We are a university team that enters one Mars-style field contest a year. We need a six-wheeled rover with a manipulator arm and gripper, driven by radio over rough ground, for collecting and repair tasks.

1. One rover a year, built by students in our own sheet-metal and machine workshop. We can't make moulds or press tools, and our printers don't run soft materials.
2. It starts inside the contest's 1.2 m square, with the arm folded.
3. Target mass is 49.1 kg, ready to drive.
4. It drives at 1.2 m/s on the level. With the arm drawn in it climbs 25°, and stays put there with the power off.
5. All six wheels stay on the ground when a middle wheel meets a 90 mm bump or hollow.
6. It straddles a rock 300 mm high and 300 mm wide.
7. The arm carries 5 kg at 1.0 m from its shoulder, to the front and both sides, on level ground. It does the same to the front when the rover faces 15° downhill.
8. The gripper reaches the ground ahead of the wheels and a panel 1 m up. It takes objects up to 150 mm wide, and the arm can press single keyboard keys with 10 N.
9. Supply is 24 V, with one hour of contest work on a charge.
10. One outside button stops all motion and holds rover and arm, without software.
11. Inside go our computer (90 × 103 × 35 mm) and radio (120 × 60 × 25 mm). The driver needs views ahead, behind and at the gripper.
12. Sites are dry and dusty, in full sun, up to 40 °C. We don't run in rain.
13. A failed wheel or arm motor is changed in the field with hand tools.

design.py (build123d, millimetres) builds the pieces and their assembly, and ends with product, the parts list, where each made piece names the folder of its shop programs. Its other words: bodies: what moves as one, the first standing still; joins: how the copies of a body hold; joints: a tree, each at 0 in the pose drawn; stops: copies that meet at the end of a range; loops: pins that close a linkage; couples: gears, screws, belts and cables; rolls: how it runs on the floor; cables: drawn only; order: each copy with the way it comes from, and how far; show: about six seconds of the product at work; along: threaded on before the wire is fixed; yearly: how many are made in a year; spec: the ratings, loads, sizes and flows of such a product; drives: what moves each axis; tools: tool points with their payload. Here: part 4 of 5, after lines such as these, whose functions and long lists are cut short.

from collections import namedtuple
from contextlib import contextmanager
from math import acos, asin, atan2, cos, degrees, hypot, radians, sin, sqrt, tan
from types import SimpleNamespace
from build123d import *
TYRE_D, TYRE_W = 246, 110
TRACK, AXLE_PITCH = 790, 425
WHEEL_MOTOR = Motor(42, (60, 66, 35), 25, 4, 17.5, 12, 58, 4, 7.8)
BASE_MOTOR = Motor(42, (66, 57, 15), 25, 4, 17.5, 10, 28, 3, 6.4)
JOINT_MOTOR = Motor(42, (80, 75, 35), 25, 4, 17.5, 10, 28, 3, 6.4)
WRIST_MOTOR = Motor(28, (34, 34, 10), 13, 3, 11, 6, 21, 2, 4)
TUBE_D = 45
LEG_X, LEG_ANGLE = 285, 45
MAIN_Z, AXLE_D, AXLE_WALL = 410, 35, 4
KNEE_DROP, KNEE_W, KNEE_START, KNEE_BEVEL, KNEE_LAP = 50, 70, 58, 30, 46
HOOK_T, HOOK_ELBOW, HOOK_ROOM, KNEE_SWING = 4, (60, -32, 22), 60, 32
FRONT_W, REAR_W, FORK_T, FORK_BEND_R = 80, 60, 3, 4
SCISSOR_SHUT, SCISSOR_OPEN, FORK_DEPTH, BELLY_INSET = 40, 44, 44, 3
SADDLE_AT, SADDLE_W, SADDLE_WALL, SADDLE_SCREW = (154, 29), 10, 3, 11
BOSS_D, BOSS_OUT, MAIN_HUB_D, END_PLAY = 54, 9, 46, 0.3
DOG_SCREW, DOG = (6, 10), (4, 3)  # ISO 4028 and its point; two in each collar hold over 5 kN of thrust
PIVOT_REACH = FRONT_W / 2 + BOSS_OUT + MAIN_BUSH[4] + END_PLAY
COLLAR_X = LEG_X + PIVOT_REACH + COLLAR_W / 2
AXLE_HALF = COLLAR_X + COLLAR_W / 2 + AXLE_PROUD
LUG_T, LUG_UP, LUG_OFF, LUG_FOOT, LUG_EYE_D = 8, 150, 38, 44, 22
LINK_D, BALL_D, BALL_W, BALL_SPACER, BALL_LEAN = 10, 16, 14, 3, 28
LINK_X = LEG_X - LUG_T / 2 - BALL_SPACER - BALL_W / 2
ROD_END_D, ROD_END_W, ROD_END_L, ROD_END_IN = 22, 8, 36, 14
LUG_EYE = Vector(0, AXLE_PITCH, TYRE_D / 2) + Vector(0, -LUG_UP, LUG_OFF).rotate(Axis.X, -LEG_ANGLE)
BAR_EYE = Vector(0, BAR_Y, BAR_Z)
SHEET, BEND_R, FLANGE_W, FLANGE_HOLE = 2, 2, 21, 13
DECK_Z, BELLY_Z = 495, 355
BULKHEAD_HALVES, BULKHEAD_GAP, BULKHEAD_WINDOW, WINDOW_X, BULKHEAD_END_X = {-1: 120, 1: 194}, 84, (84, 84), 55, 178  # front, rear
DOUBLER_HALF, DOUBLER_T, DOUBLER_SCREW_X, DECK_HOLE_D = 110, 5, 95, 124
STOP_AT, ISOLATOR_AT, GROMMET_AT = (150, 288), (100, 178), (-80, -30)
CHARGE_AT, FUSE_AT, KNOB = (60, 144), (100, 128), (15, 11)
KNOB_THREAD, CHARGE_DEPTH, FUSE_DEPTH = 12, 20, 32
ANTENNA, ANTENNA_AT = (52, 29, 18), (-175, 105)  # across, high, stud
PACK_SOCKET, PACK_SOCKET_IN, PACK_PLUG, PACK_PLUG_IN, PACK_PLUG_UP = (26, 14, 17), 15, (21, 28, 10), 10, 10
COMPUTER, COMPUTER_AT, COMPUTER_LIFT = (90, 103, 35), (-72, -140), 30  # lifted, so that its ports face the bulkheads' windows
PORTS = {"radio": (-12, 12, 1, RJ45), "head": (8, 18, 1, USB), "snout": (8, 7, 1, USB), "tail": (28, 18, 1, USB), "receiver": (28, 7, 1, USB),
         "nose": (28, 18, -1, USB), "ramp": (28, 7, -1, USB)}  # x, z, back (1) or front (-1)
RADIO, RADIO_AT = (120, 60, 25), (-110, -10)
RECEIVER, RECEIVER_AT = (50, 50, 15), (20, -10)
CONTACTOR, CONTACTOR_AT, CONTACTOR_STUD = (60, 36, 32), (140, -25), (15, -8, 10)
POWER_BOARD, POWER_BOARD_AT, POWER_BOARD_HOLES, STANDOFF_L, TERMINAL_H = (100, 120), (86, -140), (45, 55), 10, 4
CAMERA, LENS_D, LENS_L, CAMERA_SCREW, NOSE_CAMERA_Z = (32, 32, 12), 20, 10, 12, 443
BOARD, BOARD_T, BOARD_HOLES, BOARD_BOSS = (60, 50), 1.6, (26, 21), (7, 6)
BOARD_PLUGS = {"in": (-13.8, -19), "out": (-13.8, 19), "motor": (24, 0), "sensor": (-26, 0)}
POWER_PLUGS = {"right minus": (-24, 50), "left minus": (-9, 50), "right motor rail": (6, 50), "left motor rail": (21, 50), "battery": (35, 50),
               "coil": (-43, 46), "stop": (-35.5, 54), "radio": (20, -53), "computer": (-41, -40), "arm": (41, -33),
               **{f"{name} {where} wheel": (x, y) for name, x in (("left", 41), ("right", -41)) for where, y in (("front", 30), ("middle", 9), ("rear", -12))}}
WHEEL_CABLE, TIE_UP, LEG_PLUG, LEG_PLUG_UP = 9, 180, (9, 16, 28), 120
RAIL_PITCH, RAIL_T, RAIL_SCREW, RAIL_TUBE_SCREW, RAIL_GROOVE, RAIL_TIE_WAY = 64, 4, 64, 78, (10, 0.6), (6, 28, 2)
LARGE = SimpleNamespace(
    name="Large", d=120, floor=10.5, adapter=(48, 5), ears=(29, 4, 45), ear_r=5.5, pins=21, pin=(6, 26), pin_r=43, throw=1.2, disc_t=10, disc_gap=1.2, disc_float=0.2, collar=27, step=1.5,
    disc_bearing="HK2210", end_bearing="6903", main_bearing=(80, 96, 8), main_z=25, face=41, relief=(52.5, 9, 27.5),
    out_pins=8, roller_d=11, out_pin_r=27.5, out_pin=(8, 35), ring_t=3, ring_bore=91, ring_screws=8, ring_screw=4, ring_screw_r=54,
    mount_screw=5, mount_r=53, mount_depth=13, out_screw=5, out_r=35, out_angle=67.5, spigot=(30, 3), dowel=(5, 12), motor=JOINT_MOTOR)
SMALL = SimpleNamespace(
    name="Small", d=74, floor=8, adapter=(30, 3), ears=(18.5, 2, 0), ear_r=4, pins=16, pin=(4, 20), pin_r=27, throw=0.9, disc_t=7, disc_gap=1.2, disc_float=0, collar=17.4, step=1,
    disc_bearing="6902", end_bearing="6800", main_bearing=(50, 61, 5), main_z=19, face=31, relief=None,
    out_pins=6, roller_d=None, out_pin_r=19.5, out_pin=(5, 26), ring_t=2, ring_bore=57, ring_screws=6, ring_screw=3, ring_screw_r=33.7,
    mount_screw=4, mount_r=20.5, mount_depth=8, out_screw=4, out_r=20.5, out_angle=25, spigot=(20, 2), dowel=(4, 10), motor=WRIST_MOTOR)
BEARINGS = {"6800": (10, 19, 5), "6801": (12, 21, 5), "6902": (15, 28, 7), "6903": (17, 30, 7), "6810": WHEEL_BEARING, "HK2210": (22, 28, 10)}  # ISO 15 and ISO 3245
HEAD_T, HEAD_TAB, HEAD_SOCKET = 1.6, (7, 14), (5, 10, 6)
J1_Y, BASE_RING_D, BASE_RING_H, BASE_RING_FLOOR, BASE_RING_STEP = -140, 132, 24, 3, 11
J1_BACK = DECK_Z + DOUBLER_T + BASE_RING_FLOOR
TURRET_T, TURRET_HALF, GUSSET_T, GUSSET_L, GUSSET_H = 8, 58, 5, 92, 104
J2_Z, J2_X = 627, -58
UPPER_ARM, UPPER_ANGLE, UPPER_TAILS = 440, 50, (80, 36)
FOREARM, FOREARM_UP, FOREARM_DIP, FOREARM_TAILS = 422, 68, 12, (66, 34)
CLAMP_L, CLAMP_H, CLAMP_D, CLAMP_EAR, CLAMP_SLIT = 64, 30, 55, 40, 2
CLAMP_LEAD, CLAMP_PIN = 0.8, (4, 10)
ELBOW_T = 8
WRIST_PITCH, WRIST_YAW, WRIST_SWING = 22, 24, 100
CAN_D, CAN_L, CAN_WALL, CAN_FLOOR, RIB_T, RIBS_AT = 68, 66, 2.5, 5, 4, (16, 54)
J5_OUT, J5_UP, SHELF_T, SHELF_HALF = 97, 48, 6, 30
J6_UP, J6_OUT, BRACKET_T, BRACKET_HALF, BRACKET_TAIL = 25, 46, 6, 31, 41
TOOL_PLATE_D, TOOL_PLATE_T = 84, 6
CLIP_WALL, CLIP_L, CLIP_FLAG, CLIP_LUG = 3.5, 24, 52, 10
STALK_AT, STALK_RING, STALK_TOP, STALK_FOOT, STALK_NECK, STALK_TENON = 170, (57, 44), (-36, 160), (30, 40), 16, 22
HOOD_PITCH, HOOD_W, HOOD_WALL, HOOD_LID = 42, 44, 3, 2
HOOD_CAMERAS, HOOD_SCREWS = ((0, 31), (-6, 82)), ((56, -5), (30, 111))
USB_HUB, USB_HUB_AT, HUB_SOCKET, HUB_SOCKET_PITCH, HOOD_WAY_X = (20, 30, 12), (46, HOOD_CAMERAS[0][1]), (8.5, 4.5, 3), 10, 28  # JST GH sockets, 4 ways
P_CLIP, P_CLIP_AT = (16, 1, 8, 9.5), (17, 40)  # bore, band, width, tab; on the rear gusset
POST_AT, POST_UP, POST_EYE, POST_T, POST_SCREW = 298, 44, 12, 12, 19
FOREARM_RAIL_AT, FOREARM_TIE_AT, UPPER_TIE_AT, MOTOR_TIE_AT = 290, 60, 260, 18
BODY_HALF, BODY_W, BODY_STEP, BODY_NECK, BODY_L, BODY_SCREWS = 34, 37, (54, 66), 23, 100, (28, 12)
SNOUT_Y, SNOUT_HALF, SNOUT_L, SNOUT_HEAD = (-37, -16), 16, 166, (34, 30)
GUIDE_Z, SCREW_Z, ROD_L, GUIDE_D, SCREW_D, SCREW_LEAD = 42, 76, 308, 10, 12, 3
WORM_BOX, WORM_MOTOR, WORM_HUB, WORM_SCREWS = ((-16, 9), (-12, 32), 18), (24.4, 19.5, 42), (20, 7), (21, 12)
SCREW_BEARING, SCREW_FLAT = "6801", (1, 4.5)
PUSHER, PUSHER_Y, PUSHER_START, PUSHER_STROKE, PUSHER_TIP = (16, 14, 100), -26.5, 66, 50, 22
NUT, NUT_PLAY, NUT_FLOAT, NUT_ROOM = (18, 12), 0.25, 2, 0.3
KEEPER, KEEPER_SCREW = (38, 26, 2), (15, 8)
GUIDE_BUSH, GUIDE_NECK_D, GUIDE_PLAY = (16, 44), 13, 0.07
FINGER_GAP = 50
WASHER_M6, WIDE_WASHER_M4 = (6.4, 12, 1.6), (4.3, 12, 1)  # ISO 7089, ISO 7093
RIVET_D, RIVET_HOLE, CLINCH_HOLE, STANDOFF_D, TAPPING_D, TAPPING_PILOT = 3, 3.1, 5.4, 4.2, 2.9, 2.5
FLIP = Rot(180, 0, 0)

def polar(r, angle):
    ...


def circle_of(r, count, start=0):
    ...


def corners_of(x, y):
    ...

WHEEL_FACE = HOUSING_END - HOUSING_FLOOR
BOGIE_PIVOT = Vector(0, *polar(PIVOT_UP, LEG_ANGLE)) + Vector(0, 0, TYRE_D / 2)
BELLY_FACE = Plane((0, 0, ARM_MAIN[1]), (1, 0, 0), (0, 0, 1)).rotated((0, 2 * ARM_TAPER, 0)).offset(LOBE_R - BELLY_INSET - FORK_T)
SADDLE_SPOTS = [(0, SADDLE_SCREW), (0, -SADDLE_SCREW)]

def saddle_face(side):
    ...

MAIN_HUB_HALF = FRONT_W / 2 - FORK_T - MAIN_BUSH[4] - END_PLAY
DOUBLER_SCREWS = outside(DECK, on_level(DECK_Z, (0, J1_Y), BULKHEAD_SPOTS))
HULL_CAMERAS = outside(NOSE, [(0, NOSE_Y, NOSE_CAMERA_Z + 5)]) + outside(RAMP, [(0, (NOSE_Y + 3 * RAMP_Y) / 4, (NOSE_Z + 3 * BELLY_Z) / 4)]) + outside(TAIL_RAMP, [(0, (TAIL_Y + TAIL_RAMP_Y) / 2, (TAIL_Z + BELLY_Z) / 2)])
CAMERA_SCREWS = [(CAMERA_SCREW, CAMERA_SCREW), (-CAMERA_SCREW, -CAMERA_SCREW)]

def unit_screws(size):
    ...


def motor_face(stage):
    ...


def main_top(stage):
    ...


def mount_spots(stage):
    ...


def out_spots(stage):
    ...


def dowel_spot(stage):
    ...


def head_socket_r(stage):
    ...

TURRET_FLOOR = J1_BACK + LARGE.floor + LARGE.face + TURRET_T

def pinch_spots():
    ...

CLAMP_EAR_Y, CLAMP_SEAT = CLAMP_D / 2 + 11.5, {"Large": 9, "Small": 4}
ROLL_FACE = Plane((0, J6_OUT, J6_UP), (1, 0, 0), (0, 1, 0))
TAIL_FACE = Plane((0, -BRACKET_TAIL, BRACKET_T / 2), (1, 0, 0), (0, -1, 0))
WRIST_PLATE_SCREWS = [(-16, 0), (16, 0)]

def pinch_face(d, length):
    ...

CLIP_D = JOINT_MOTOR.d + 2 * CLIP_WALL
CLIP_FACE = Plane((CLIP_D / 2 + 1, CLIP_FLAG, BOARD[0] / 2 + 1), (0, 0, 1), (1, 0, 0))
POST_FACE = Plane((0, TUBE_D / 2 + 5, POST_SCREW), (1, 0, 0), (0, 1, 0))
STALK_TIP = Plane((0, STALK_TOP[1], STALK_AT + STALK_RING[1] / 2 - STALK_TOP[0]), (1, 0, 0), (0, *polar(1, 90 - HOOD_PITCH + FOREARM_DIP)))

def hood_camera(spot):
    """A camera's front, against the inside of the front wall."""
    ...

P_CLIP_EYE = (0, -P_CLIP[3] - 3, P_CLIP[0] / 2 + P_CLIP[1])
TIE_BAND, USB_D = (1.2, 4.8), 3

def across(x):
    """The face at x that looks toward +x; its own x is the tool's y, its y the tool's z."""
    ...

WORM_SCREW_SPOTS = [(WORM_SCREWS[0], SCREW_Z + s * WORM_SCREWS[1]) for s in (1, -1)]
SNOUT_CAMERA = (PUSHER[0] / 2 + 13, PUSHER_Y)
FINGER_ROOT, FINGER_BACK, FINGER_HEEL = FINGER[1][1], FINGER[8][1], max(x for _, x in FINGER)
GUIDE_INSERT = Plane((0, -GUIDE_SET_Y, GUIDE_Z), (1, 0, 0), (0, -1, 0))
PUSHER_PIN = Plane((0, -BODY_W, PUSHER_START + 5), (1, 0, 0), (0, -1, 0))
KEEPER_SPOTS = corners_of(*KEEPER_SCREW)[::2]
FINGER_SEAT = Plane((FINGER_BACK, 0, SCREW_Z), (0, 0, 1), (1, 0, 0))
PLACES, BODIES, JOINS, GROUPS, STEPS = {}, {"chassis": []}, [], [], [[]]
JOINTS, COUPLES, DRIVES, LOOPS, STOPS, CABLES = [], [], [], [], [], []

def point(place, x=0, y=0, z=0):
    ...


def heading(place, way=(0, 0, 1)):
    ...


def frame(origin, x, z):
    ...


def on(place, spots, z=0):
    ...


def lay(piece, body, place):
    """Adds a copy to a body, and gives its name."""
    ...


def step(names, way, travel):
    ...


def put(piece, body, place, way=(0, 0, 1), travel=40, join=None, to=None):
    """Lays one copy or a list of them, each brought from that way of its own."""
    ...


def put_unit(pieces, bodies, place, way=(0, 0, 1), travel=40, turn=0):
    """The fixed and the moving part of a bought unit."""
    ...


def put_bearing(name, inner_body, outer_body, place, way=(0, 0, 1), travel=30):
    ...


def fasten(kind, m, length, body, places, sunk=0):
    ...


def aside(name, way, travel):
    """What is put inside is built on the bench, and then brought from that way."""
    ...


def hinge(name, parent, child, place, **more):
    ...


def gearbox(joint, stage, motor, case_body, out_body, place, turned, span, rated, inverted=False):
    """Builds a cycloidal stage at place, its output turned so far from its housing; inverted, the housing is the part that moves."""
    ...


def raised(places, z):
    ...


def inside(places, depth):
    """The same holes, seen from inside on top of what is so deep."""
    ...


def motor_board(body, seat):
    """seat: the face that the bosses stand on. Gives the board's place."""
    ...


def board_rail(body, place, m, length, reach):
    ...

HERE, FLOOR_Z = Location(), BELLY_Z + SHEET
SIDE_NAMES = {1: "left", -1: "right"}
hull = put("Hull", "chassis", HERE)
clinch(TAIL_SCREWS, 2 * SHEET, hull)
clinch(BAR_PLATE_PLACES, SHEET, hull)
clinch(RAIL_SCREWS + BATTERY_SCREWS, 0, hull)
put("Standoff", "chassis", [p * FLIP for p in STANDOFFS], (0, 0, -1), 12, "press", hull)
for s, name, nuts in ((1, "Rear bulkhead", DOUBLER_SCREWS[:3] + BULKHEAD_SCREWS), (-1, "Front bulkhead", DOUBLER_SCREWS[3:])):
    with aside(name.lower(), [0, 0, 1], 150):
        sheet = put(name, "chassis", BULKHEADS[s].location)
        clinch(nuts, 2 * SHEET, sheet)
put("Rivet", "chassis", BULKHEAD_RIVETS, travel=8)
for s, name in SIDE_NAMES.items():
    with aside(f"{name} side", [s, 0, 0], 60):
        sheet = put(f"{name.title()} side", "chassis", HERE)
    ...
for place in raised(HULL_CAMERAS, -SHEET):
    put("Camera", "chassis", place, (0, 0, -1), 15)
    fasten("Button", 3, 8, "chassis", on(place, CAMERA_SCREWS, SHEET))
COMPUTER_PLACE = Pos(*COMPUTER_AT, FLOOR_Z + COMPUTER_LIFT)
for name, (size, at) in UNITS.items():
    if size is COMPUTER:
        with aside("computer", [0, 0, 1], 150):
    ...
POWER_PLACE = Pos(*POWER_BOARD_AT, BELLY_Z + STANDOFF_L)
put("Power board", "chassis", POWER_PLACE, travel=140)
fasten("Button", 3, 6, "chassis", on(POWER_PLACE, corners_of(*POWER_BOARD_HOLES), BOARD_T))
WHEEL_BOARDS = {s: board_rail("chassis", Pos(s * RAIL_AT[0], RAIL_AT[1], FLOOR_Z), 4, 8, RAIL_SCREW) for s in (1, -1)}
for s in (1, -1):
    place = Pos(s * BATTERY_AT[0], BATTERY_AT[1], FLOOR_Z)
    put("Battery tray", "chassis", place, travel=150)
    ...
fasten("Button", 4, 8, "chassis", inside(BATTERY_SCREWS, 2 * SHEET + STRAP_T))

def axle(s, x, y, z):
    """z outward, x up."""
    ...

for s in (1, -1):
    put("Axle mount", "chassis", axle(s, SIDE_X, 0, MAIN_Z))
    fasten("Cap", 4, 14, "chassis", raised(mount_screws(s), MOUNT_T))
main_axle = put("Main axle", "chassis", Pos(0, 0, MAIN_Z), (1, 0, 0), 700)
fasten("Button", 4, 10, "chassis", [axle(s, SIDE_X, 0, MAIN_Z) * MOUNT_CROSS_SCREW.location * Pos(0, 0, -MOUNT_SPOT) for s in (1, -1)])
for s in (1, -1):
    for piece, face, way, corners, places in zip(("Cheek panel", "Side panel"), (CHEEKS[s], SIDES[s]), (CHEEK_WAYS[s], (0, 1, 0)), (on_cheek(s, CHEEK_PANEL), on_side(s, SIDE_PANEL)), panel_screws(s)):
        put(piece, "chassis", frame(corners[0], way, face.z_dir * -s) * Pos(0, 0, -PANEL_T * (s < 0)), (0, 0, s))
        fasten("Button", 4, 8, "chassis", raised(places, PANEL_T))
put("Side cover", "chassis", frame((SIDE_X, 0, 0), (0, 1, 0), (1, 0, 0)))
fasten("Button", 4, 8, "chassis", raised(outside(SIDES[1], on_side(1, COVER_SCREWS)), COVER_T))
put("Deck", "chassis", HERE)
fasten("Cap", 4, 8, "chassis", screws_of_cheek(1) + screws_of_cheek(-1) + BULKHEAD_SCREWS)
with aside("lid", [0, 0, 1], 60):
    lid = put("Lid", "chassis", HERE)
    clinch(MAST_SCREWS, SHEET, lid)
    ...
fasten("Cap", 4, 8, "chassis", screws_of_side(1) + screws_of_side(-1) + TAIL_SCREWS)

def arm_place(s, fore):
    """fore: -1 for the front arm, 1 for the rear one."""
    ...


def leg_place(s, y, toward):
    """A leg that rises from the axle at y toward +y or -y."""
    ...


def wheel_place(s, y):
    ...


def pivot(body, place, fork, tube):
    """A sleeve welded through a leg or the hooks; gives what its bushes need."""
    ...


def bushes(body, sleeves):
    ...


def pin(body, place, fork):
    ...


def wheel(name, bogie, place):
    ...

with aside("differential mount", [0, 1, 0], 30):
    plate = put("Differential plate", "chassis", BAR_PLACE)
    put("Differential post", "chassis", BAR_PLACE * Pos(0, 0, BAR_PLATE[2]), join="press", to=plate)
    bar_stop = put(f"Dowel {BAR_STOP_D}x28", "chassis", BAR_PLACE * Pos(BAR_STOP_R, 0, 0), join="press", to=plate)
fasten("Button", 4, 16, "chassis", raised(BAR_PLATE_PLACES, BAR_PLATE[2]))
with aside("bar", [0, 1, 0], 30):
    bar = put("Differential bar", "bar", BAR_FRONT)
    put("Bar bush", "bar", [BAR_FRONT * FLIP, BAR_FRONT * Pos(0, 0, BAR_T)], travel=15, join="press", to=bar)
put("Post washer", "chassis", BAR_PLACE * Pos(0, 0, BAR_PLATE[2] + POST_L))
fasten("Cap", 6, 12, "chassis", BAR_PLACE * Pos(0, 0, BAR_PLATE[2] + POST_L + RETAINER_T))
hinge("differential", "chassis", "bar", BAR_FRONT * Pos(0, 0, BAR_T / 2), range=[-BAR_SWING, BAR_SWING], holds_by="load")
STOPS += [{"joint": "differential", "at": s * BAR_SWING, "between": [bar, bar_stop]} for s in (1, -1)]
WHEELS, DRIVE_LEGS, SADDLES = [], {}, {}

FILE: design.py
for s, name in SIDE_NAMES.items():
    front_arm, rear_arm, front, rear, link = (f"{name} {body}" for body in ("front arm", "rear arm", "front bogie", "rear bogie", "link"))
    main, out = axle(s, LEG_X, 0, MAIN_Z), [s, 0, 0]
    pivots = {fore: axle(s, LEG_X, fore * BOGIE_PIVOT.Y, BOGIE_PIVOT.Z) for fore in (-1, 1)}
    knee, middle = axle(s, LEG_X, 0, TYRE_D / 2 - KNEE_DROP), frame((s * LEG_X, 0, TYRE_D / 2), (0, 1, 0), (1, 0, 0))
    with aside(f"{name} arms", out, 130):
        channel = front_channel = put("Front arm", front_arm, arm_place(s, -1))
        belly = put("Front belly plate", front_arm, arm_place(s, -1) * BELLY_FACE.location, join="weld", to=channel)
        bosses = [main * turn * Pos(0, 0, FRONT_W / 2) for turn in (HERE, FLIP)]
        for boss, place in zip(put("Arm boss", front_arm, bosses, travel=10, join="weld", to=channel), bosses):
            put("Main bush", front_arm, place * Pos(0, 0, BOSS_OUT), travel=20, join="press", to=boss)
        with aside(rear_arm, heading(arm_place(s, 1), (1, 0, 0)), 110):
            channel = put("Rear arm", rear_arm, arm_place(s, 1))
            put("Rear belly plate", rear_arm, arm_place(s, 1) * BELLY_FACE.location, join="weld", to=channel)
            hub = put("Arm hub", rear_arm, main, travel=80, join="weld", to=channel)
            put("Main bush", rear_arm, [main * turn * Pos(0, 0, MAIN_HUB_HALF) for turn in (HERE, FLIP)], travel=20, join="press", to=hub)
    SADDLES[s] = arm_place(s, -1) * saddle_face(-s).location
    put("Cable saddle", front_arm, SADDLES[s], travel=15)
    fasten("Button", 3, 6, front_arm, on(SADDLES[s], SADDLE_SPOTS, SADDLE_WALL))
    put("Axle collar", "chassis", main * Pos(0, 0, PIVOT_REACH))
    put("Dog-point screw", "chassis", [main * Rot(0, 0, turn) * Pos(AXLE_D / 2 + DOG_SCREW[1] - DOG[1], 0, COLLAR_X - LEG_X) * Rot(0, 90, 0) for turn in (0, 180)], travel=12)
    put("Axle liner", "chassis", axle(s, AXLE_HALF, 0, MAIN_Z), travel=12, join="press", to=main_axle)

    with aside(front, heading(arm_place(s, -1), (1, 0, 0)), 70):
        housings = [put("Drive housing", front, wheel_place(s, 0))]
        inner = put("Inner leg", front, leg_place(s, 0, -1), join="weld", to=housings[0])
        for x, way in ((-KNEE_W / 2, -1), (KNEE_W / 2 - FORK_T, 1)):
            put("Knee plate", front, middle * Pos(0, 0, x), (0, 0, way), 130, "weld", housings[0])
        outer = put("Outer leg", front, leg_place(s, -AXLE_PITCH, 1), (0, 1, -1), 40, "weld", inner)
        housings.append(put("Drive housing", front, wheel_place(s, -AXLE_PITCH), (-1, 0, 0), 40, "weld", outer))
        bushes(front, [pivot(front, pivots[-1], FRONT_W, inner)])
        DRIVE_LEGS[name, "front"] = (front, front, leg_place(s, -AXLE_PITCH, 1), outer)
    pin(front_arm, pivots[-1], FRONT_W)
    with aside(rear, heading(arm_place(s, 1), (1, 0, 0)), 70):
        housings.append(put("Drive housing", rear, wheel_place(s, AXLE_PITCH)))
        outer = put("Outer leg", rear, leg_place(s, AXLE_PITCH, -1), join="weld", to=housings[2])
        put("Link lug", rear, frame((s * LEG_X + LUG_T / 2, AXLE_PITCH, TYRE_D / 2), heading(leg_place(s, AXLE_PITCH, -1)), (-1, 0, 0)), (0, 1, 0), 20, "weld", outer)
        inner = put("Knee leg", rear, leg_place(s, 0, 1), (0, 1, -1), 40, "weld", outer)
        hooks = [put("Knee hook", rear, middle * Pos(0, 0, x), (0, 0, way), 20, "weld", inner) for x, way in ((-TUBE_D / 2 - HOOK_T, -1), (TUBE_D / 2, 1))]
        bushes(rear, [pivot(rear, pivots[1], REAR_W, inner), pivot(rear, knee, KNEE_W, hooks)])
        DRIVE_LEGS[name, "middle"], DRIVE_LEGS[name, "rear"] = (rear, front, leg_place(s, 0, 1), inner), (rear, rear, leg_place(s, AXLE_PITCH, -1), outer)
    pin(rear_arm, pivots[1], REAR_W)
    pin(front, knee, KNEE_W)

    beside, rise = Vector(s * LINK_X, 0, 0), (BAR_EYE - LUG_EYE).normalized()
    balls = {"bar": frame(beside + BAR_EYE, rise, (s, 0, 0)), rear: frame(beside + LUG_EYE, -rise, (-s, 0, 0))}
    for body, place in balls.items():
        put("Ball spacer", body, place * Pos(0, 0, -BALL_W / 2 - BALL_SPACER), travel=10)
    with aside(link, [0, 1, 0], 40):
        put("Differential link", link, frame(beside + LUG_EYE + rise * (ROD_END_L - ROD_END_IN), (1, 0, 0), rise))
        for body, place in balls.items():
            with aside(f"{link} end on {body}", heading(place, (1, 0, 0)), 16):
                put_unit(("Rod end", "Rod end ball"), (link, body), place)
                put("Thin nut M6", link, place * across(ROD_END_IN - ROD_END_L).location, (0, 0, -1), 20)
    for (body, place), length in zip(balls.items(), (35, 40)):
        put("Ball spacer", body, place * Pos(0, 0, BALL_W / 2 + BALL_SPACER) * FLIP, (0, 0, -1), 10)
        fasten("Cap", 6, length, body, place * Pos(0, 0, BALL_W / 2 + BALL_SPACER))
    behind_lug = balls[rear] * FLIP * Pos(0, 0, BALL_W / 2 + BALL_SPACER + LUG_T)
    put("Washer M6", rear, behind_lug, travel=15)
    put("Lock nut M6", rear, behind_lug * Pos(0, 0, WASHER_M6[2]), travel=15)

    across_x = lambda place: frame(place.position, (0, 0, 1), (1, 0, 0))
    hinge(front_arm, "chassis", front_arm, across_x(main), holds_by="load")
    # Both arms turn on the main axle; the rear one's angle counts from the front one, which stops it
    hinge(rear_arm, front_arm, rear_arm, across_x(main), range=[-SCISSOR_SHUT, SCISSOR_OPEN], holds_by="load")
    STOPS += [{"joint": rear_arm, "at": SCISSOR_OPEN, "between": [channel, front_channel]}, {"joint": rear_arm, "at": -SCISSOR_SHUT, "between": [channel, belly]}]
    for body, bogie, fore in ((front_arm, front, -1), (rear_arm, rear, 1)):
        hinge(bogie, body, bogie, across_x(pivots[fore]), holds_by="load")
    JOINTS.append({"name": link, "type": "ball", "on": "bar", "moves": link, "at": point(balls["bar"]), "axis": [1, 0, 0], "range": {"tilt": [-BALL_LEAN, BALL_LEAN], "lean": [-BALL_LEAN, BALL_LEAN], "turn": [-30, 30]}})
    LOOPS.append({"between": [front, rear], "at": point(knee), "axis": [1, 0, 0]})
    LOOPS.append({"between": [link, rear], "type": "ball", "at": point(balls[rear]), "axis": [1, 0, 0]})
    for where, body, y in (("front", front, -AXLE_PITCH), ("middle", front, 0), ("rear", rear, AXLE_PITCH)):
        wheel(f"{name} {where} wheel", body, wheel_place(s, y))


# The arm

def mount(stage, body, place, plate, sunk=0):
    """Screws a housing to a plate that is so thick."""
    length = 20 if stage is LARGE else 10 if plate < 6 else 12
    fasten("Cap", stage.mount_screw, length, body, on(place * FLIP, mount_spots(stage), stage.floor + plate), sunk)


def output(stage, place, turned):
    return place * Pos(0, 0, stage.face) * Rot(0, 0, turned)


def about(straight):
    """A wrist joint's range lies evenly about its straight position."""
    return [straight - WRIST_SWING, straight + WRIST_SWING]


def bolt_clamp(stage, body, place, length, travel=20):
    name = put(f"{stage.name} tube clamp", body, place, travel=travel)
    fasten("Cap", stage.out_screw, length, body, on(place, out_spots(stage), CLAMP_SEAT[stage.name]), sunk=CLAMP_D)
    return name


def pinch(body, place, clamp):
    put(f"Dowel {CLAMP_PIN[0]}x{CLAMP_PIN[1]}", body, place * Pos(0, 0, CLAMP_H + CLAMP_D / 2 - CLAMP_PIN[1]), travel=15, join="press", to=clamp)
    fasten("Cap", 5, 20, body, on(place, pinch_spots(), CLAMP_EAR - 2))


def motor_clip(body, place, motor):
    put("Motor clip", body, place, (0, 0, heading(place)[0]), 130, "clamp", motor)
    fasten("Tapping", TAPPING_D, 16, body, place * pinch_face(CLIP_D, CLIP_L).location)
    return motor_board(body, place * CLIP_FACE.location)


def end_cap(body, place):
    end = place * Pos(0, 0, motor_face(LARGE) - sum(JOINT_MOTOR.sections))
    put("Motor end cap", body, end, (0, 0, -1), 35)
    fasten("Button", 3, 8, body, on(end * FLIP, circle_of(12, 2), 3))
    return end * FLIP


J3_AT = Vector(0, J1_Y, J2_Z) + Vector(0, *polar(UPPER_ARM, UPPER_ANGLE))
ALONG, ABOVE = Vector(0, *polar(1, 180 + FOREARM_DIP)), Vector(0, *polar(1, 90 + FOREARM_DIP))
AHEAD, ALOFT = Vector(0, *polar(1, 180 + WRIST_PITCH)), Vector(0, *polar(1, 90 + WRIST_PITCH))
J1 = Pos(0, J1_Y, J1_BACK + LARGE.floor)
J2 = frame((J2_X - LARGE.floor, J1_Y, J2_Z), (0, 1, 0), (-1, 0, 0))
J3 = frame(J3_AT + Vector(J2_X - LARGE.floor, 0, 0), ALONG, (-1, 0, 0))
FORE = frame(J3_AT + ABOVE * FOREARM_UP + Vector(J2_X + ELBOW_T + CLAMP_H, 0, 0), ALONG, ABOVE)
J4 = frame(FORE.position + ALONG * FOREARM - Vector(CLAMP_H + SMALL.face, 0, 0), AHEAD, (1, 0, 0))
CAN = frame(J4.position - Vector(SMALL.floor, 0, 0), AHEAD, (-1, 0, 0))
J5 = frame(point(CAN, 0, J5_UP + SMALL.floor, J5_OUT), AHEAD, ALOFT)
TURNS = {"J2": -UPPER_ANGLE, "J3": 180 - UPPER_ANGLE + FOREARM_DIP, "J4": 180 - WRIST_PITCH + FOREARM_DIP, "J5": 270 - WRIST_YAW, "J6": -90}
BRACKET = output(SMALL, J5, TURNS["J5"])
J6 = BRACKET * ROLL_FACE.location * Pos(0, 0, SMALL.floor)
TOOL = output(SMALL, J6, TURNS["J6"]) * Pos(0, 0, TOOL_PLATE_T)
SHOULDER_CLAMP, ELBOW_CLAMP, WRIST_CLAMP = output(LARGE, J2, TURNS["J2"]), output(LARGE, J3, TURNS["J3"]), output(SMALL, J4, TURNS["J4"])
FOREARM_CLAMP = J3 * Pos(0, FOREARM_UP, -LARGE.floor - ELBOW_T) * Rot(0, 180, 0)
UPPER = SHOULDER_CLAMP * Pos(0, 0, CLAMP_H)

with aside("arm base", [0, 0, 1], 150):
    put("Arm doubler", "chassis", Pos(0, J1_Y, DECK_Z))
    put("Base ring", "chassis", Pos(0, J1_Y, DECK_Z + DOUBLER_T))
    with aside("J1 gearbox", [0, 0, 1], 160):
        gearbox("J1", LARGE, "Base", "chassis", "turret", J1, 0, [-170, 170], 80)
    mount(LARGE, "chassis", J1, DOUBLER_T + BASE_RING_FLOOR)
fasten("Cap", 4, 12, "chassis", raised(DOUBLER_SCREWS, DOUBLER_T))
with aside("turret", [0, 0, 1], 20):
    base = put("Turret base", "turret", output(LARGE, J1, 0))
    upright = put("Turret upright", "turret", frame((J2_X, J1_Y, J2_Z), (0, 1, 0), (1, 0, 0)), (0, 1, 0), 20, "weld", base)
    gussets = [frame((J2_X + TURRET_T, J1_Y + s * (TURRET_HALF - 7) + GUSSET_T / 2, TURRET_FLOOR), (1, 0, 0), (0, -1, 0)) for s in (1, -1)]
    put("Turret gusset", "turret", gussets, (1, 1, 0), 30, "weld", [base, upright])
fasten("Cap", 5, 20, "turret", on(output(LARGE, J1, 0), out_spots(LARGE), TURRET_T))
TURRET_CLIP = gussets[0] * Pos(*P_CLIP_AT) * Rot(0, 180, 0)
put("Cable clip", "turret", TURRET_CLIP, travel=20)
fasten("Button", 3, 6, "turret", TURRET_CLIP * Pos(0, 0, 2 * P_CLIP[1]))

with aside("J2 gearbox", [-1, 0, 0], 210):
    gearbox("J2", LARGE, "Joint", "turret", "upper arm", J2, TURNS["J2"], [-140, 10], 120)
mount(LARGE, "turret", J2, TURRET_T)
ARM_BOARDS = {"J1": motor_clip("turret", frame((J2_X + 114, J1_Y, J2_Z), (0, -1, 0), (-1, 0, 0)), "Joint gearmotor-1"),
              "J2": motor_clip("turret", frame((J2_X + 128, J1_Y, J2_Z), (0, *polar(1, 35)), (1, 0, 0)), "Joint gearmotor-1")}
J2_END = end_cap("turret", J2)
clamp = bolt_clamp(LARGE, "upper arm", SHOULDER_CLAMP, 20)
tube = put("Upper arm tube", "upper arm", UPPER, (1, 0, 0), 120, "clamp", clamp)
pinch("upper arm", SHOULDER_CLAMP, clamp)

with aside("elbow", heading(UPPER, (1, 0, 0)), 80):
    gearbox("J3", LARGE, "Joint", "forearm", "upper arm", J3, TURNS["J3"], [-20, 220], 120, inverted=True)
    clamp = bolt_clamp(LARGE, "upper arm", ELBOW_CLAMP, 20)
    JOINS.append([clamp, tube, "clamp"])
    plate = put("Elbow plate", "forearm", J3 * Pos(0, 0, -LARGE.floor - ELBOW_T), (0, 0, -1), 200)
    mount(LARGE, "forearm", J3, ELBOW_T)
    put("Dowel 5x12", "forearm", FOREARM_CLAMP * Pos(*dowel_spot(LARGE)[0], LARGE.dowel[0] - LARGE.dowel[1]), join="press", to=plate)
    forearm_clamp = bolt_clamp(LARGE, "forearm", FOREARM_CLAMP, 16)
    ARM_BOARDS["J3"] = motor_clip("forearm", frame(J3_AT + Vector(J2_X + 84, 0, 0), (0, *polar(1, 60)), (1, 0, 0)), "Joint gearmotor-2")
    J3_END = end_cap("forearm", J3)
pinch("upper arm", ELBOW_CLAMP, clamp)
tube = put("Forearm tube", "forearm", FORE, (1, 0, 0), 110, "clamp", forearm_clamp)
pinch("forearm", FOREARM_CLAMP, forearm_clamp)

STALK = frame(point(FORE, STALK_AT + STALK_RING[1] / 2), (-1, 0, 0), -ALONG)
HOOD_PLACE = frame(point(STALK * STALK_TIP.location), heading(STALK * STALK_TIP.location), (1, 0, 0)) * Pos(0, 0, -HOOD_W / 2)
HUB_PLACE = HOOD_PLACE * Pos(*USB_HUB_AT, HOOD_WALL)
put("Camera stalk", "forearm", STALK, (0, 0, -1), 320, "clamp", tube)
fasten("Tapping", TAPPING_D, 16, "forearm", STALK * pinch_face(*STALK_RING).location)
with aside("camera head", heading(HOOD_PLACE, (1, 0, 0)), 30):
    put("Camera housing", "forearm", HOOD_PLACE)
    for spot in HOOD_CAMERAS:
        place = HOOD_PLACE * hood_camera(spot).location
        back = [round(v * (LENS_L + 1), 3) for v in heading(place, (0, 0, -1))]
        STEPS[-1].append({"put": [lay("Camera", "forearm", place)], "path": [back, [HOOD_W, 0, 0]]})
        fasten("Button", 3, 8, "forearm", on(place, CAMERA_SCREWS, HOOD_WALL))
    put("USB hub", "forearm", HUB_PLACE, travel=HOOD_W)
    fasten("Button", 3, 8, "forearm", inside(on(HUB_PLACE, unit_screws(USB_HUB)), HOOD_WALL))
    put("Camera lid", "forearm", HOOD_PLACE * Pos(0, 0, HOOD_W))
    fasten("Tapping", TAPPING_D, 9.5, "forearm", on(HOOD_PLACE, HOOD_SCREWS, HOOD_W + HOOD_LID))
fasten("Tapping", TAPPING_D, 16, "forearm", HOOD_PLACE * Pos(STALK_TENON / 2, 0, 10) * FLIP)
POST = frame(point(FORE, POST_AT), (-1, 0, 0), -ALONG)
put("Cable post", "forearm", POST, (0, 1, 0))
fasten("Button", 3, 8, "forearm", POST * POST_FACE.location)
RAIL_DROP = sqrt(TUBE_D ** 2 - RAIL_GROOVE[0] ** 2) / 2
ARM_BOARDS.update(zip(("fingers", "J4", "J5"), board_rail("forearm", FORE * Pos(FOREARM_RAIL_AT, 0, -RAIL_DROP) * FLIP, 3, 6, RAIL_TUBE_SCREW)))

with aside("wrist", list(ALONG), 80):
    gearbox("J4", SMALL, "Wrist", "wrist", "forearm", J4, TURNS["J4"], about(FOREARM_DIP - WRIST_PITCH), 24, inverted=True)
    clamp = bolt_clamp(SMALL, "forearm", WRIST_CLAMP, 12)
    JOINS.append([clamp, tube, "clamp"])
    with aside("wrist frame", [-1, 0, 0], 100):
        can = put("Wrist can", "wrist", CAN)
        ribs = put("Wrist rib", "wrist", [CAN * Pos(0, 0, z) for z in RIBS_AT], travel=70, join="weld", to=can)
        put("Wrist shelf", "wrist", J5 * Pos(0, 0, -SMALL.floor - SHELF_T) * Rot(0, 0, 90), join="weld", to=ribs)
    mount(SMALL, "wrist", J4, CAN_FLOOR)
pinch("forearm", WRIST_CLAMP, clamp)
with aside("J5 gearbox", list(ALOFT), 90):
    gearbox("J5", SMALL, "Wrist", "wrist", "yaw link", J5, TURNS["J5"], about(WRIST_YAW), 24)
mount(SMALL, "wrist", J5, SHELF_T, sunk=CAN_D)
with aside("roll unit", list(ALOFT), 20):
    gearbox("J6", SMALL, "Wrist", "yaw link", "gripper", J6, TURNS["J6"], [-180, 180], 24)
    put("Roll bracket", "yaw link", BRACKET, (0, -1, 0), 90)
    mount(SMALL, "yaw link", J6, BRACKET_T)
fasten("Cap", 4, 14, "yaw link", on(BRACKET, out_spots(SMALL), BRACKET_T))
WRIST_PLATE = BRACKET * TAIL_FACE.location
put("Wrist board plate", "yaw link", WRIST_PLATE, travel=20)
fasten("Button", 3, 10, "yaw link", on(WRIST_PLATE, WRIST_PLATE_SCREWS, RAIL_T))
ARM_BOARDS["J6"] = motor_board("yaw link", WRIST_PLATE * Pos(0, BOARD[0] / 2 - 10, RAIL_T) * Rot(0, 0, 90))

# The gripper

put("Tool plate", "gripper", TOOL * Pos(0, 0, -TOOL_PLATE_T))
fasten("Button", 4, 12, "gripper", on(TOOL, out_spots(SMALL), -2.5))
body = put("Gripper body", "gripper", TOOL)
fasten("Cap", 4, 16, "gripper", on(TOOL, corners_of(*BODY_SCREWS), 10), sunk=SNOUT_L)
SPINDLE = TOOL * Plane((0, 0, SCREW_Z), (0, 0, 1), (1, 0, 0)).location
finger_motor = [lay("Finger motor", "gripper", TOOL), lay("Finger motor hub", "finger screw", SPINDLE)]
step(finger_motor, heading(TOOL), 170)
screw_bearings = [put_bearing(f"Bearing {SCREW_BEARING}", "finger screw", "gripper", SPINDLE * turn * Pos(0, 0, BODY_NECK - BEARINGS[SCREW_BEARING][2])) for turn in (HERE, FLIP)]
lead_screw = put("Lead screw", "finger screw", SPINDLE, travel=200, join="glue", to=[inner for inner, _ in screw_bearings])
JOINS += [[outer, body, "glue"] for _, outer in screw_bearings]
fasten("Button", 3, 12, "gripper", [TOOL * across(-BODY_NECK).location * Pos(*spot) * FLIP for spot in WORM_SCREW_SPOTS], sunk=BODY_HALF)
fasten("Set", 4, 5, "finger screw", SPINDLE * Pos(SCREW_D / 2 - SCREW_FLAT[0] + 5, 0, WORM_BOX[0][1] + WORM_HUB[1] / 2) * Rot(0, 90, 0))
GUIDE = SPINDLE * Pos(GUIDE_Z - SCREW_Z, 0, 0)
put("Guide rod", "gripper", GUIDE, travel=200)
put("Insert", "gripper", TOOL * GUIDE_INSERT.location, travel=BODY_W, join="press", to=body)
fasten("Set", 4, 10, "gripper", TOOL * GUIDE_INSERT.location, sunk=BODY_W)
pusher = put_unit(("Key pusher", "Key pusher rod"), ("gripper", "pusher rod"), TOOL * Pos(0, PUSHER_Y, PUSHER_START), travel=110)
fasten("Button", 3, 10, "gripper", TOOL * PUSHER_PIN.location)
put("Snout camera", "gripper", TOOL * Pos(*SNOUT_CAMERA, SNOUT_L), join="glue", to=body)
nuts = []
for name, turn in (("upper finger", 0), ("lower finger", 180)):
    place = TOOL * Rot(0, 0, turn) * Pos(FINGER_GAP / 2, 0, 0)
    back = place * FINGER_SEAT.location
    with aside(name, heading(back), 130):
        finger = put("Finger", name, place)
        put("Finger pad", name, place, (-1, 0, 0), 10, "glue", finger)
        put("Guide bush", name, back * Pos(GUIDE_Z - SCREW_Z, 0, FINGER_HEEL - FINGER_BACK - GUIDE_BUSH[1]), travel=50, join="glue", to=finger)
        nuts.append(put("Lead nut", name, back * Pos(0, 0, -NUT[1] - NUT_ROOM), travel=25))
        put("Nut keeper", name, back, travel=10)
        fasten("Tapping", TAPPING_D, 13, name, on(back, KEEPER_SPOTS, KEEPER[2]))
ROD_ENDS = [GUIDE * turn * Pos(0, 0, ROD_L / 2) for turn in (HERE, FLIP)]
put("Wide washer M4", "gripper", ROD_ENDS, travel=10)
fasten("Button", 4, 10, "gripper", raised(ROD_ENDS, WIDE_WASHER_M4[2]))

FINGER_RANGE = [-FINGER_GAP / 2, (ROD_L - FINGER_GAP) / 2 - FINGER_HEEL]
hinge("finger screw", "gripper", "finger screw", SPINDLE)
JOINTS += [{"name": "fingers", "type": "slide", "on": "gripper", "moves": "upper finger", "at": point(SPINDLE), "axis": heading(SPINDLE), "range": FINGER_RANGE},
           {"name": "lower finger", "type": "slide", "on": "gripper", "moves": "lower finger", "at": point(SPINDLE), "axis": heading(SPINDLE, (0, 0, -1)), "range": FINGER_RANGE},
           {"name": "pusher", "type": "slide", "on": "gripper", "moves": "pusher rod", "at": point(TOOL, 0, PUSHER_Y, SNOUT_L), "axis": heading(TOOL), "range": [0, PUSHER_STROKE]}]
COUPLES += [{"follows": "finger screw", "drive": "fingers", "ratio": -360 / SCREW_LEAD, "between": [lead_screw, nuts[0]], "unit": True},
            {"follows": "lower finger", "drive": "finger screw", "ratio": -SCREW_LEAD / 360, "between": [nuts[1], lead_screw], "unit": True}]
# The fingers' rating is the push of each nut: 240 N asks 0.55 Nm of the worm drive's 0.67, and the drag of the floating nuts 0.05. The greased guide bushes leave 150 N of it at the pads; each finger runs 5 mm a second
DRIVES += [{"joint": "fingers", "by": finger_motor, "rated": 240, "peak": 290, "speed": 5}, {"joint": "pusher", "by": pusher, "rated": 20, "peak": 40, "speed": 12}]


# Cables

def run(body, place, *corners, shift=(0, 0, 0)):
    """Corners of a cable's way, fast to a body."""
    return [(body, Vector(point(place, *corner)) + Vector(shift)) for corner in corners]


def boxed(*corners):
    return run("chassis", HERE, *corners)


def plug(body, board, at, lift):
    """The way up out of a board's socket."""
    return run(body, board, (*at, BOARD_T), (*at, BOARD_T + lift))


def cable(d, finish, *runs):
    """Rounds each corner as widely as its neighbours leave room for."""
    bodies, corners = zip(*[stop for some in runs for stop in some])
    legs = [b - a for a, b in zip(corners, corners[1:])]
    need = [0, *[max(tan(radians(u.get_angle(v)) / 2), 0.02) for u, v in zip(legs, legs[1:])], 0]
    stops = [(bodies[0], corners[0], legs[0])]
    for k in range(1, len(legs)):
        reach = need[k] * min(10 * d, legs[k - 1].length / (need[k - 1] + need[k]), legs[k].length / (need[k] + need[k + 1]))
        for way, sign in ((legs[k - 1], -1), (legs[k], 1)):
            spot = corners[k] + way.normalized() * (sign * reach)
            if min((spot - stops[-1][1]).length, (spot - corners[-1]).length) > d:
                stops.append((bodies[k], spot, way))
    stops.append((bodies[-1], corners[-1], legs[-1]))
    CABLES.append({"d": d, "finish": finish, "through": [[body, [round(v, 2) for v in spot], [round(v, 3) for v in way.normalized()]] for body, spot, way in stops]})


def tie(body, place, *held, piece="Cable tie"):
    name = lay(piece, body, place)
    STEPS[-1].append({"put": [name], "in_place": "tied"})
    JOINS.extend([name, other, "tie"] for other in held)


def from_power(name, z, start=0):
    return plug("chassis", POWER_PLACE * Pos(0, 0, start), POWER_PLUGS[name], z - start - POWER_PLACE.position.Z - BOARD_T)


def to_terminal(name, z):
    return from_power(name, z, TERMINAL_H)[::-1]


def from_computer(port, length=52):
    """Straight out of a port, through the bulkhead's window."""
    x, z, way, _ = PORTS[port]
    return run("chassis", COMPUTER_PLACE, (x, way * (COMPUTER[1] / 2 - 4), z), (x, way * (COMPUTER[1] / 2 + length), z))


def from_board(joint, socket, lift):
    return plug(BOARD_BODIES[joint], ARM_BOARDS[joint], BOARD_PLUGS[socket], lift)


def to_board(joint, socket, lift):
    return from_board(joint, socket, lift)[::-1]


def to_read_head(body, stage, place, reach=14, drop=14):
    """Along the housing into the socket, from the side away from the link."""
    r, z = head_socket_r(stage), main_top(stage) + stage.ring_t - HEAD_SOCKET[2]
    return run(body, place, (r + reach, 0, z - drop), (r, 0, z - drop), (r, 0, z))


def to_motor_side(body, stage, place, angle, reach=18, motor=WRIST_MOTOR):
    """Into the side of a gearmotor's encoder."""
    z, r = 8 + motor_face(stage) - sum(motor.sections), motor.d / 2 - 2
    return run(body, place, (*polar(r + reach, angle), z), (*polar(r, angle), z))


BLACK, RED, GREY = "black rubber", "#b03a18 rubber", "#77726c rubber"
BOARD_BODIES = {"J1": "turret", "J2": "turret", "J3": "forearm", "J4": "forearm", "J5": "forearm", "fingers": "forearm", "J6": "yaw link"}
PORT_Z, WINDOW_Z, OVER_AXLE, OVER_BOARDS, UNDER_LID = FLOOR_Z + 14, 457, 433, 451, 474
TIE_OFF = (TUBE_D + WHEEL_CABLE) / 2

# Supply, and what the box holds. Every lead to the lid lies in a flat loop over the packs, so the lid lifts 200 or tilts 60 degrees on its front edge, and a hand pulls the packs' plugs
LOOP_Z, TAG_Z = 466, 482
ISOLATOR = Pos(*ISOLATOR_AT, LOOP_Z)
CONTACTOR_TOP = Pos(*CONTACTOR_AT, FLOOR_Z + CONTACTOR[2])
STUD_IN, STUD_OUT = (CONTACTOR_TOP * Pos(s * CONTACTOR_STUD[0], *CONTACTOR_STUD[1:]) for s in (1, -1))
for s, place, last in zip((1, -1), PLACES["Battery plug"], ([(0, 152, 2), (0, 11, 0)], [(-102, 152, 2), (-102, 0, 0), (-11, 0, 0)])):
    tail, minus = place * Pos(0, PACK_PLUG_IN - PACK_PLUG[1], 0), f"{SIDE_NAMES[s]} minus"
    lane = POWER_BOARD_AT[0] + POWER_PLUGS[minus][0]
    cable(7, RED, run("chassis", tail, (5, 0, 0), (5, -80, 8 - 8 * s)), boxed((50 * s, 228, LOOP_Z - 4), (50 * s, 330, LOOP_Z)), run("chassis", ISOLATOR, *last))
    cable(7, BLACK, run("chassis", tail, (-5, 0, 0), (-5, 20 * s - 44, 0)), boxed((12 * s, 215, tail.position.Z), (12 * s, 90, OVER_AXLE - 8), (lane, 35, OVER_AXLE)), to_terminal(minus, OVER_AXLE))
    cable(7, RED, run("chassis", STUD_OUT, (0, 0, 0), (4 + 4 * s, 0, 34), (2 + 4 * s, -38, 34)), to_terminal(f"{SIDE_NAMES[s]} motor rail", 425))
cable(8, RED, run("chassis", ISOLATOR, (11, 0, 0), (38, 0, 0), (38, 76, 0), (90, 76, 0), (90, -138, 2)), run("chassis", STUD_IN, (0, 0, 67), (0, 0, 0)))
cable(5, RED, run("chassis", STUD_IN, (0, -3, -4), (-6, -34, 12)), to_terminal("battery", 405))
cable(3, BLACK, run("chassis", CONTACTOR_TOP, (-CONTACTOR[0] / 2, -8, -8), (-80, -8, -8), (-92, -26, 8)), from_power("coil", 398)[::-1])

cable(4, RED, run("chassis", ISOLATOR, (0, -11, 0)), run("chassis", Pos(*FUSE_AT, LOOP_Z), (0, KNOB_THREAD / 2, 0)))
cable(4, RED, run("chassis", Pos(*FUSE_AT, TAG_Z), polar(KNOB_THREAD / 2, 160)), run("chassis", Pos(*CHARGE_AT, TAG_Z), polar(KNOB_THREAD / 2, -20)))
cable(4, BLACK, run("chassis", Pos(*CHARGE_AT, TAG_Z), (-KNOB_THREAD / 2, 0, 0), (-110, 0, 2), (-110, -94, 2), (18, -114, 2)), boxed((80, -40, 444)),
      run("chassis", POWER_PLACE * Pos(*POWER_PLUGS["left minus"], BOARD_T + TERMINAL_H), (0, -8, 72), (0, -5, 0)))
cable(4, BLACK, run("chassis", Pos(*STOP_AT, TAG_Z), (0, -11, 0), (0, -38, 0), (-110, -38, 0), (-110, -78, 0), (-20, -78, 0)), boxed((130, 60, TAG_Z), (88, -40, WINDOW_Z - 12), (86, -66, 445)), from_power("stop", 442)[::-1])
cable(5, BLACK, from_power("computer", 400), run("chassis", COMPUTER_PLACE, (COMPUTER[0] / 2, -40, 13)))
cable(3, RED, from_power("radio", 412), boxed((36, -190, 412), (30, -36, 412), (-20, -32, PORT_Z), (RADIO_AT[0] + RADIO[0] / 2, -32, PORT_Z)))
cable(3.5, GREY, from_computer("radio", 60), boxed((-84, -28, FLOOR_Z + RADIO[2])))
cable(3, BLACK, from_computer("receiver", 58), boxed((10, -28, 394), (10, -28, FLOOR_Z + RECEIVER[2])))
for lens, start in zip(HULL_CAMERAS, (from_computer("nose", 70), from_computer("ramp"), from_computer("tail") + boxed((-36, -30, 440), (0, 30, 440), (0, 300, 425)))):
    cable(3, BLACK, start, run("chassis", lens, (0, 0, -45), (0, 0, -SHEET - CAMERA[2])))
for x, last in ((3, [(-150, 60, PORT_Z), (-150, RADIO_AT[1] + RADIO[1] / 2, PORT_Z)]), (-3, [(-120, 60, PORT_Z), (20, 60, PORT_Z - 6), (20, RECEIVER_AT[1] + RECEIVER[1] / 2, PORT_Z - 6)])):
    cable(3, BLACK, run("chassis", Pos(*ANTENNA_AT, DECK_Z), (x, 0, -2), (x, 0, -ANTENNA[2])),
          run("chassis", Pos(*ANTENNA_AT, LOOP_Z), (x, 0), (x - 12, 117 - x), (25 - x, 117 - x), (25 - x, -45)), boxed(*last))

# Wheels: through the axle and down an arm to a plug on the leg, and from there the gearmotor's own lead
for s, name in SIDE_NAMES.items():
    def outboard(body, *corners):
        return run(f"{name} {body}", HERE, *[(s * x, y, z) for x, y, z in corners])

    for k, (where, fore, (y, z)) in enumerate((("front", -1, (-5, 3)), ("middle", 1, (0, -5.5)), ("rear", 1, (5, 3)))):
        board, lane, level = WHEEL_BOARDS[s][::s][k], s * (4 + 7 * k), MAIN_Z + z
        cable(7, RED, from_power(f"{name} {where} wheel", WINDOW_Z), boxed((WINDOW_X + lane, -66, WINDOW_Z), (2 * lane, 20, UNDER_LID)), plug("chassis", board, BOARD_PLUGS["in"], 64)[::-1])
        leg_body, bogie, place, tube = DRIVE_LEGS[name, where]
        loop = 102 if where == "middle" else 86  # the middle lead crosses the knee
        inboard = place * Rot(0, 0, 180 * (heading(place, (1, 0, 0))[0] * s > 0))
        tie(leg_body, inboard * Pos(0, 0, LEG_PLUG_UP), tube, put("Leg plug", leg_body, inboard * Pos(0, 0, LEG_PLUG_UP), (1, 0, 0), 15), piece="Plug tie")
        tie(leg_body, inboard * Pos(0, 0, TIE_UP - 40 * (where == "middle")), tube)
        way = boxed(*[(s * a, b, c) for a, b, c in ((28 + 10 * k, 78, OVER_BOARDS), (24 + 10 * k, y, OVER_BOARDS), (93 + z, y, 440), (146 + z, y, level), (AXLE_HALF - 2, y, level), (AXLE_HALF + 34, y, level))])
        if where == "middle":
            way += outboard("rear arm", (AXLE_HALF + 22, 30, 340), (322, 62, 292)) + outboard("rear bogie", (258, 70, 275)) + run(leg_body, inboard, (TIE_OFF, 0, 162))
        else:
            if fore > 0:
                way += outboard("rear arm", (AXLE_HALF + 18, 36, 352), (336, 76, 308), (336, 140, 226))
            else:
                through = [(x, 0, WHEEL_CABLE / 2) for x in (-40, -SADDLE_W / 2, SADDLE_W / 2, 16)]
                way += outboard("front arm", (AXLE_HALF + 22, -42, 366)) + run(f"{name} front arm", SADDLES[s], *through) + outboard("front arm", (340, -134, 216))
            way += run(leg_body, HERE, (s * (LEG_X + 18), fore * 204, 238), (s * (LEG_X - TIE_OFF - 8), fore * 256, 268)) + run(leg_body, inboard, (TIE_OFF, 0, 192))
        cable(WHEEL_CABLE, BLACK, plug("chassis", board, BOARD_PLUGS["motor"], OVER_BOARDS - board.position.Z - BOARD_T), way, run(leg_body, inboard, (TIE_OFF, 0, LEG_PLUG_UP + LEG_PLUG[2] / 2)))
        cable(WHEEL_CABLE, BLACK, run(leg_body, inboard, (TIE_OFF + 2 * (where == "middle"), 0, LEG_PLUG_UP - LEG_PLUG[2] / 2), (TIE_OFF + 14 * (where == "middle"), 0, 88)),
              run(bogie, inboard, (loop, 0, loop - 30), (loop, 0, 0), (LEG_X - TRACK / 2 - WHEEL_FACE + sum(WHEEL_MOTOR.sections), 0, 0)))


# The arm: outside it, with a loop at each joint

def up_grommet(x, y, high):
    return run("chassis", Pos(*GROMMET_AT, DECK_Z), (x, y, -34), (x, y, high))


def base_loop(a, b):
    """From over the grommet to the turret's clip. It lies low, under the arm's sweep, and is long enough to wind 170 degrees round the base."""
    lying = run("chassis", Pos(*GROMMET_AT, DECK_Z + b), (-78 - a, 8 - a, 28), (-78 - a, 88 + a, 20), (a, 92 + a, 24))
    return lying + run("turret", TURRET_CLIP * Pos(*P_CLIP_EYE), (30, b - 8, a + 12), (12, b, a), (-14, b, a))


def up_upper_arm(y):
    return run("turret", HERE, (-25, -165, 745), (-65, -95, 770), shift=(0, 0, y)) + run("upper arm", UPPER, (190, y, -TIE_OFF), (330, y, -TIE_OFF))


def under_wrist(shift, count=5):
    corners = run("forearm", HERE, (-45, -255, 890), (-85, -285, 866), shift=shift) + run("wrist", HERE, (-150, -305, 852), (-205, -322, 885), (-226, -296, 950), shift=shift)
    return corners[:count]


def over_wrist(shift):
    return (run("yaw link", BRACKET, (-12, -40, 100), (0, 12, 114), (18, 42, 88), (20, 8, 62), (-22, -6, 64), (-30, 50, 68), shift=shift) + run("gripper", TOOL, (54, -14, 2), shift=shift))


cable(7, RED, from_power("arm", 440), boxed((30, -36, 445)), up_grommet(4, 2, 32), base_loop(3, -2), run("turret", HERE, (108, -62, 580), (170, -85, 640), (142, -82, 705)), to_board("J2", "out", 30))
cable(7, GREY, from_board("J2", "in", 28), run("turret", HERE, (92, -138, 762), (42, -192, 756)), to_board("J1", "in", 28))
cable(7, RED, from_board("J1", "out", 24), run("turret", HERE, (-12, -202, 690)), up_upper_arm(-3), run("forearm", HERE, (-70, 100, 902), (-10, 92, 905), (62, 62, 925), (72, 46, 990), (48, 64, 1068)), to_board("J3", "in", 30))
cable(7, BLACK, from_board("J3", "out", 46), run("forearm", FORE, (-20, 12, 52), (45, -28, 88), (135, -28, 118), (225, -8, 88), (262, 0, POST_UP), (318, 0, POST_UP), (350, -14, 28), (358, -50, -4), (360, -48, -62)),
      under_wrist((0, 0, 0))[1:], run("yaw link", HERE, (-212, -238, 995)), to_board("J6", "in", 42))
cable(5, BLACK, from_board("J6", "out", 22), run("yaw link", HERE, (-165, -250, 1000)), under_wrist((0, 6, 0))[::-1], to_board("J5", "out", 24))
for a, b in (("J5", "J4"), ("J4", "fingers")):
    cable(5, RED, from_board(a, "in", 20), to_board(b, "out", 20))

cable(5, BLACK, from_board("J1", "motor", 24), run("turret", HERE, (30, -212, 630), (75, -175, 585), (60, -82, 582)), base_loop(-3, -2)[::-1], up_grommet(-3, 4, 28)[::-1], boxed((-40, -42, 450), (-30, -85, 440), (-8, -85, 400)),
      to_motor_side("chassis", LARGE, J1, 90, 30, BASE_MOTOR))
cable(3, RED, from_board("J1", "sensor", 16), run("turret", HERE, (90, -185, 640), (85, -160, 590), (55, -78, 590)), base_loop(0, 0)[::-1],
      boxed((GROMMET_AT[0], GROMMET_AT[1] - 8, 522), (20, -50, 506), (105, -90, 520)), to_read_head("chassis", LARGE, J1, 40, 13))
cable(6, RED, from_board("J2", "motor", 24), run("turret", HERE, (170, -132, 704)), run("turret", J2_END, (0, 0, 30), (0, 0, 0)))
cable(3, GREY, from_board("J2", "sensor", 16), run("turret", HERE, (20, -105, 690), (-35, -66, 660)), to_read_head("turret", LARGE, J2, drop=34)[1:])
cable(6, RED, from_board("J3", "motor", 22), run("forearm", HERE, (110, 190, 1052), (135, 255, 1055), (150, 190, 1005)), run("forearm", J3_END, (0, 0, 24), (0, 0, 0)))
cable(3, BLACK, from_board("J3", "sensor", 14), run("forearm", HERE, (24, 80, 1046), (20, 50, 985), (-30, 60, 950)), to_read_head("forearm", LARGE, J3, drop=30)[1:])
cable(3.5, BLACK, from_board("J4", "motor", 22), under_wrist((0, -6, 2), 2), run("wrist", HERE, (-140, -300, 868)), to_motor_side("wrist", SMALL, J4, 70, 30))
cable(3, BLACK, from_board("J4", "sensor", 16), under_wrist((0, -8, -2), 2), to_read_head("wrist", SMALL, J4, 22, 20))
cable(3.5, BLACK, from_board("J5", "motor", 22), under_wrist((0, -3, 7), 3)[1:], run("wrist", J5, (0, 0, -112), (0, 0, motor_face(SMALL) - sum(WRIST_MOTOR.sections))))
cable(3, BLACK, from_board("J5", "sensor", 16), under_wrist((0, -9, 5), 3), to_read_head("wrist", SMALL, J5, drop=85)[1:])
cable(3.5, BLACK, from_board("J6", "motor", 16), run("yaw link", BRACKET, (0, -62, 92), (0, -27, 92)), to_motor_side("yaw link", SMALL, J6, -90))
cable(3, BLACK, from_board("J6", "sensor", 14), run("yaw link", BRACKET, (45, -62, 12)), to_read_head("yaw link", SMALL, J6, drop=70)[1:])

cable(4, BLACK, from_board("fingers", "motor", 30), under_wrist((0, 5, 6)), run("yaw link", HERE, (-225, -278, 1000)), run("yaw link", BRACKET, (38, -50, 50)), over_wrist((0, 0, 0)),
      run("gripper", TOOL, (44, 48, 10), (0, 58, 10), (0, WORM_MOTOR[1] + 8, 10), (0, WORM_MOTOR[1], SCREW_Z - WORM_BOX[2] - WORM_MOTOR[2])))
cable(4, BLACK, from_board("fingers", "in", 36), under_wrist((0, 0, 7)), run("yaw link", HERE, (-229, -282, 1000)), run("yaw link", BRACKET, (42, -46, 50)), over_wrist((2, 0, -4)),
      run("gripper", TOOL, (30, -48, 30), (0, -52, 44), (0, -52, PUSHER_START - 4), (0, PUSHER_Y, PUSHER_START - 2)))


def round_elbow(k):
    """A camera's lead hangs in a loop between the upper arm's tie and one on the elbow's motor, close to the axis: over 300 long, where the joint's range asks 265.
    Before that it lies in a loop behind the shoulder, which pays out over the housing as the upper arm swings forward."""
    x, under_motor = k * USB_D / 2, -FOREARM_UP - (JOINT_MOTOR.d + USB_D) / 2
    rising = [(body, corner + Vector(x, -x, 0)) for body, corner in run("turret", HERE, (10, -70, 610), (15, 0, 645), (-10, 10, 715), (-30, -95, 712)) + up_upper_arm(2)[1:]]
    return rising + run("forearm", FORE, (56 + x, -50, -128), (30 + x, 10, -118 - x), (18 + x, 48, -140 - 4 * k), (x, 78 + 4 * k, -108), *[(x, MOTOR_TIE_AT + y, under_motor) for y in (14, 4, -4, -22)])


def to_hub(socket, high):
    floor = USB_HUB[2] - HUB_SOCKET[2]
    return run("forearm", HUB_PLACE * Pos(0, socket * HUB_SOCKET_PITCH), (HOOD_WAY_X - USB_HUB_AT[0], 0, high - HOOD_WALL), (0, 0, high - HOOD_WALL), (0, 0, floor))


def on_forearm(x, y, z):
    """For a tie there, with its x toward what it holds."""
    return FORE * Plane((x, 0, 0), (0, y, z), (1, 0, 0)).location


HEAD_TIE = on_forearm(FOREARM_TIE_AT, -1, -1)
SNOUT_TIE, SNOUT_PLUG = (on_forearm(FOREARM_RAIL_AT + s * RAIL_PITCH / 2, TIE_OFF, 8) for s in (-1, 1))
LOWER_BACK, UPPER_BACK = (HOOD_PLACE * Pos(back + HOOD_WALL + CAMERA[2], up) for back, up in HOOD_CAMERAS)
cable(USB_D, BLACK, from_computer("head", 56), up_grommet(-3, -3, 30), base_loop(-2, 3), round_elbow(-1), run("forearm", FORE, (40, -19, -88)), run("forearm", HEAD_TIE, *[(TIE_OFF, 0, z) for z in (-20, -4, 66)]),
      run("forearm", FORE, (130, -30, 8), (110, -18, 50), (0, -15, 126)), run("forearm", HOOD_PLACE, (-10, -14, -4), (HOOD_WAY_X, 0, -16), (HOOD_WAY_X, USB_HUB_AT[1], -16)), to_hub(0, 28))
cable(USB_D, BLACK, run("forearm", LOWER_BACK, (0, -HUB_SOCKET_PITCH, 24)), to_hub(-1, 24))
cable(USB_D, BLACK, run("forearm", UPPER_BACK, (0, 0, 34)), run("forearm", HOOD_PLACE, (HOOD_WAY_X, HOOD_CAMERAS[1][1], 34)), to_hub(1, 34))
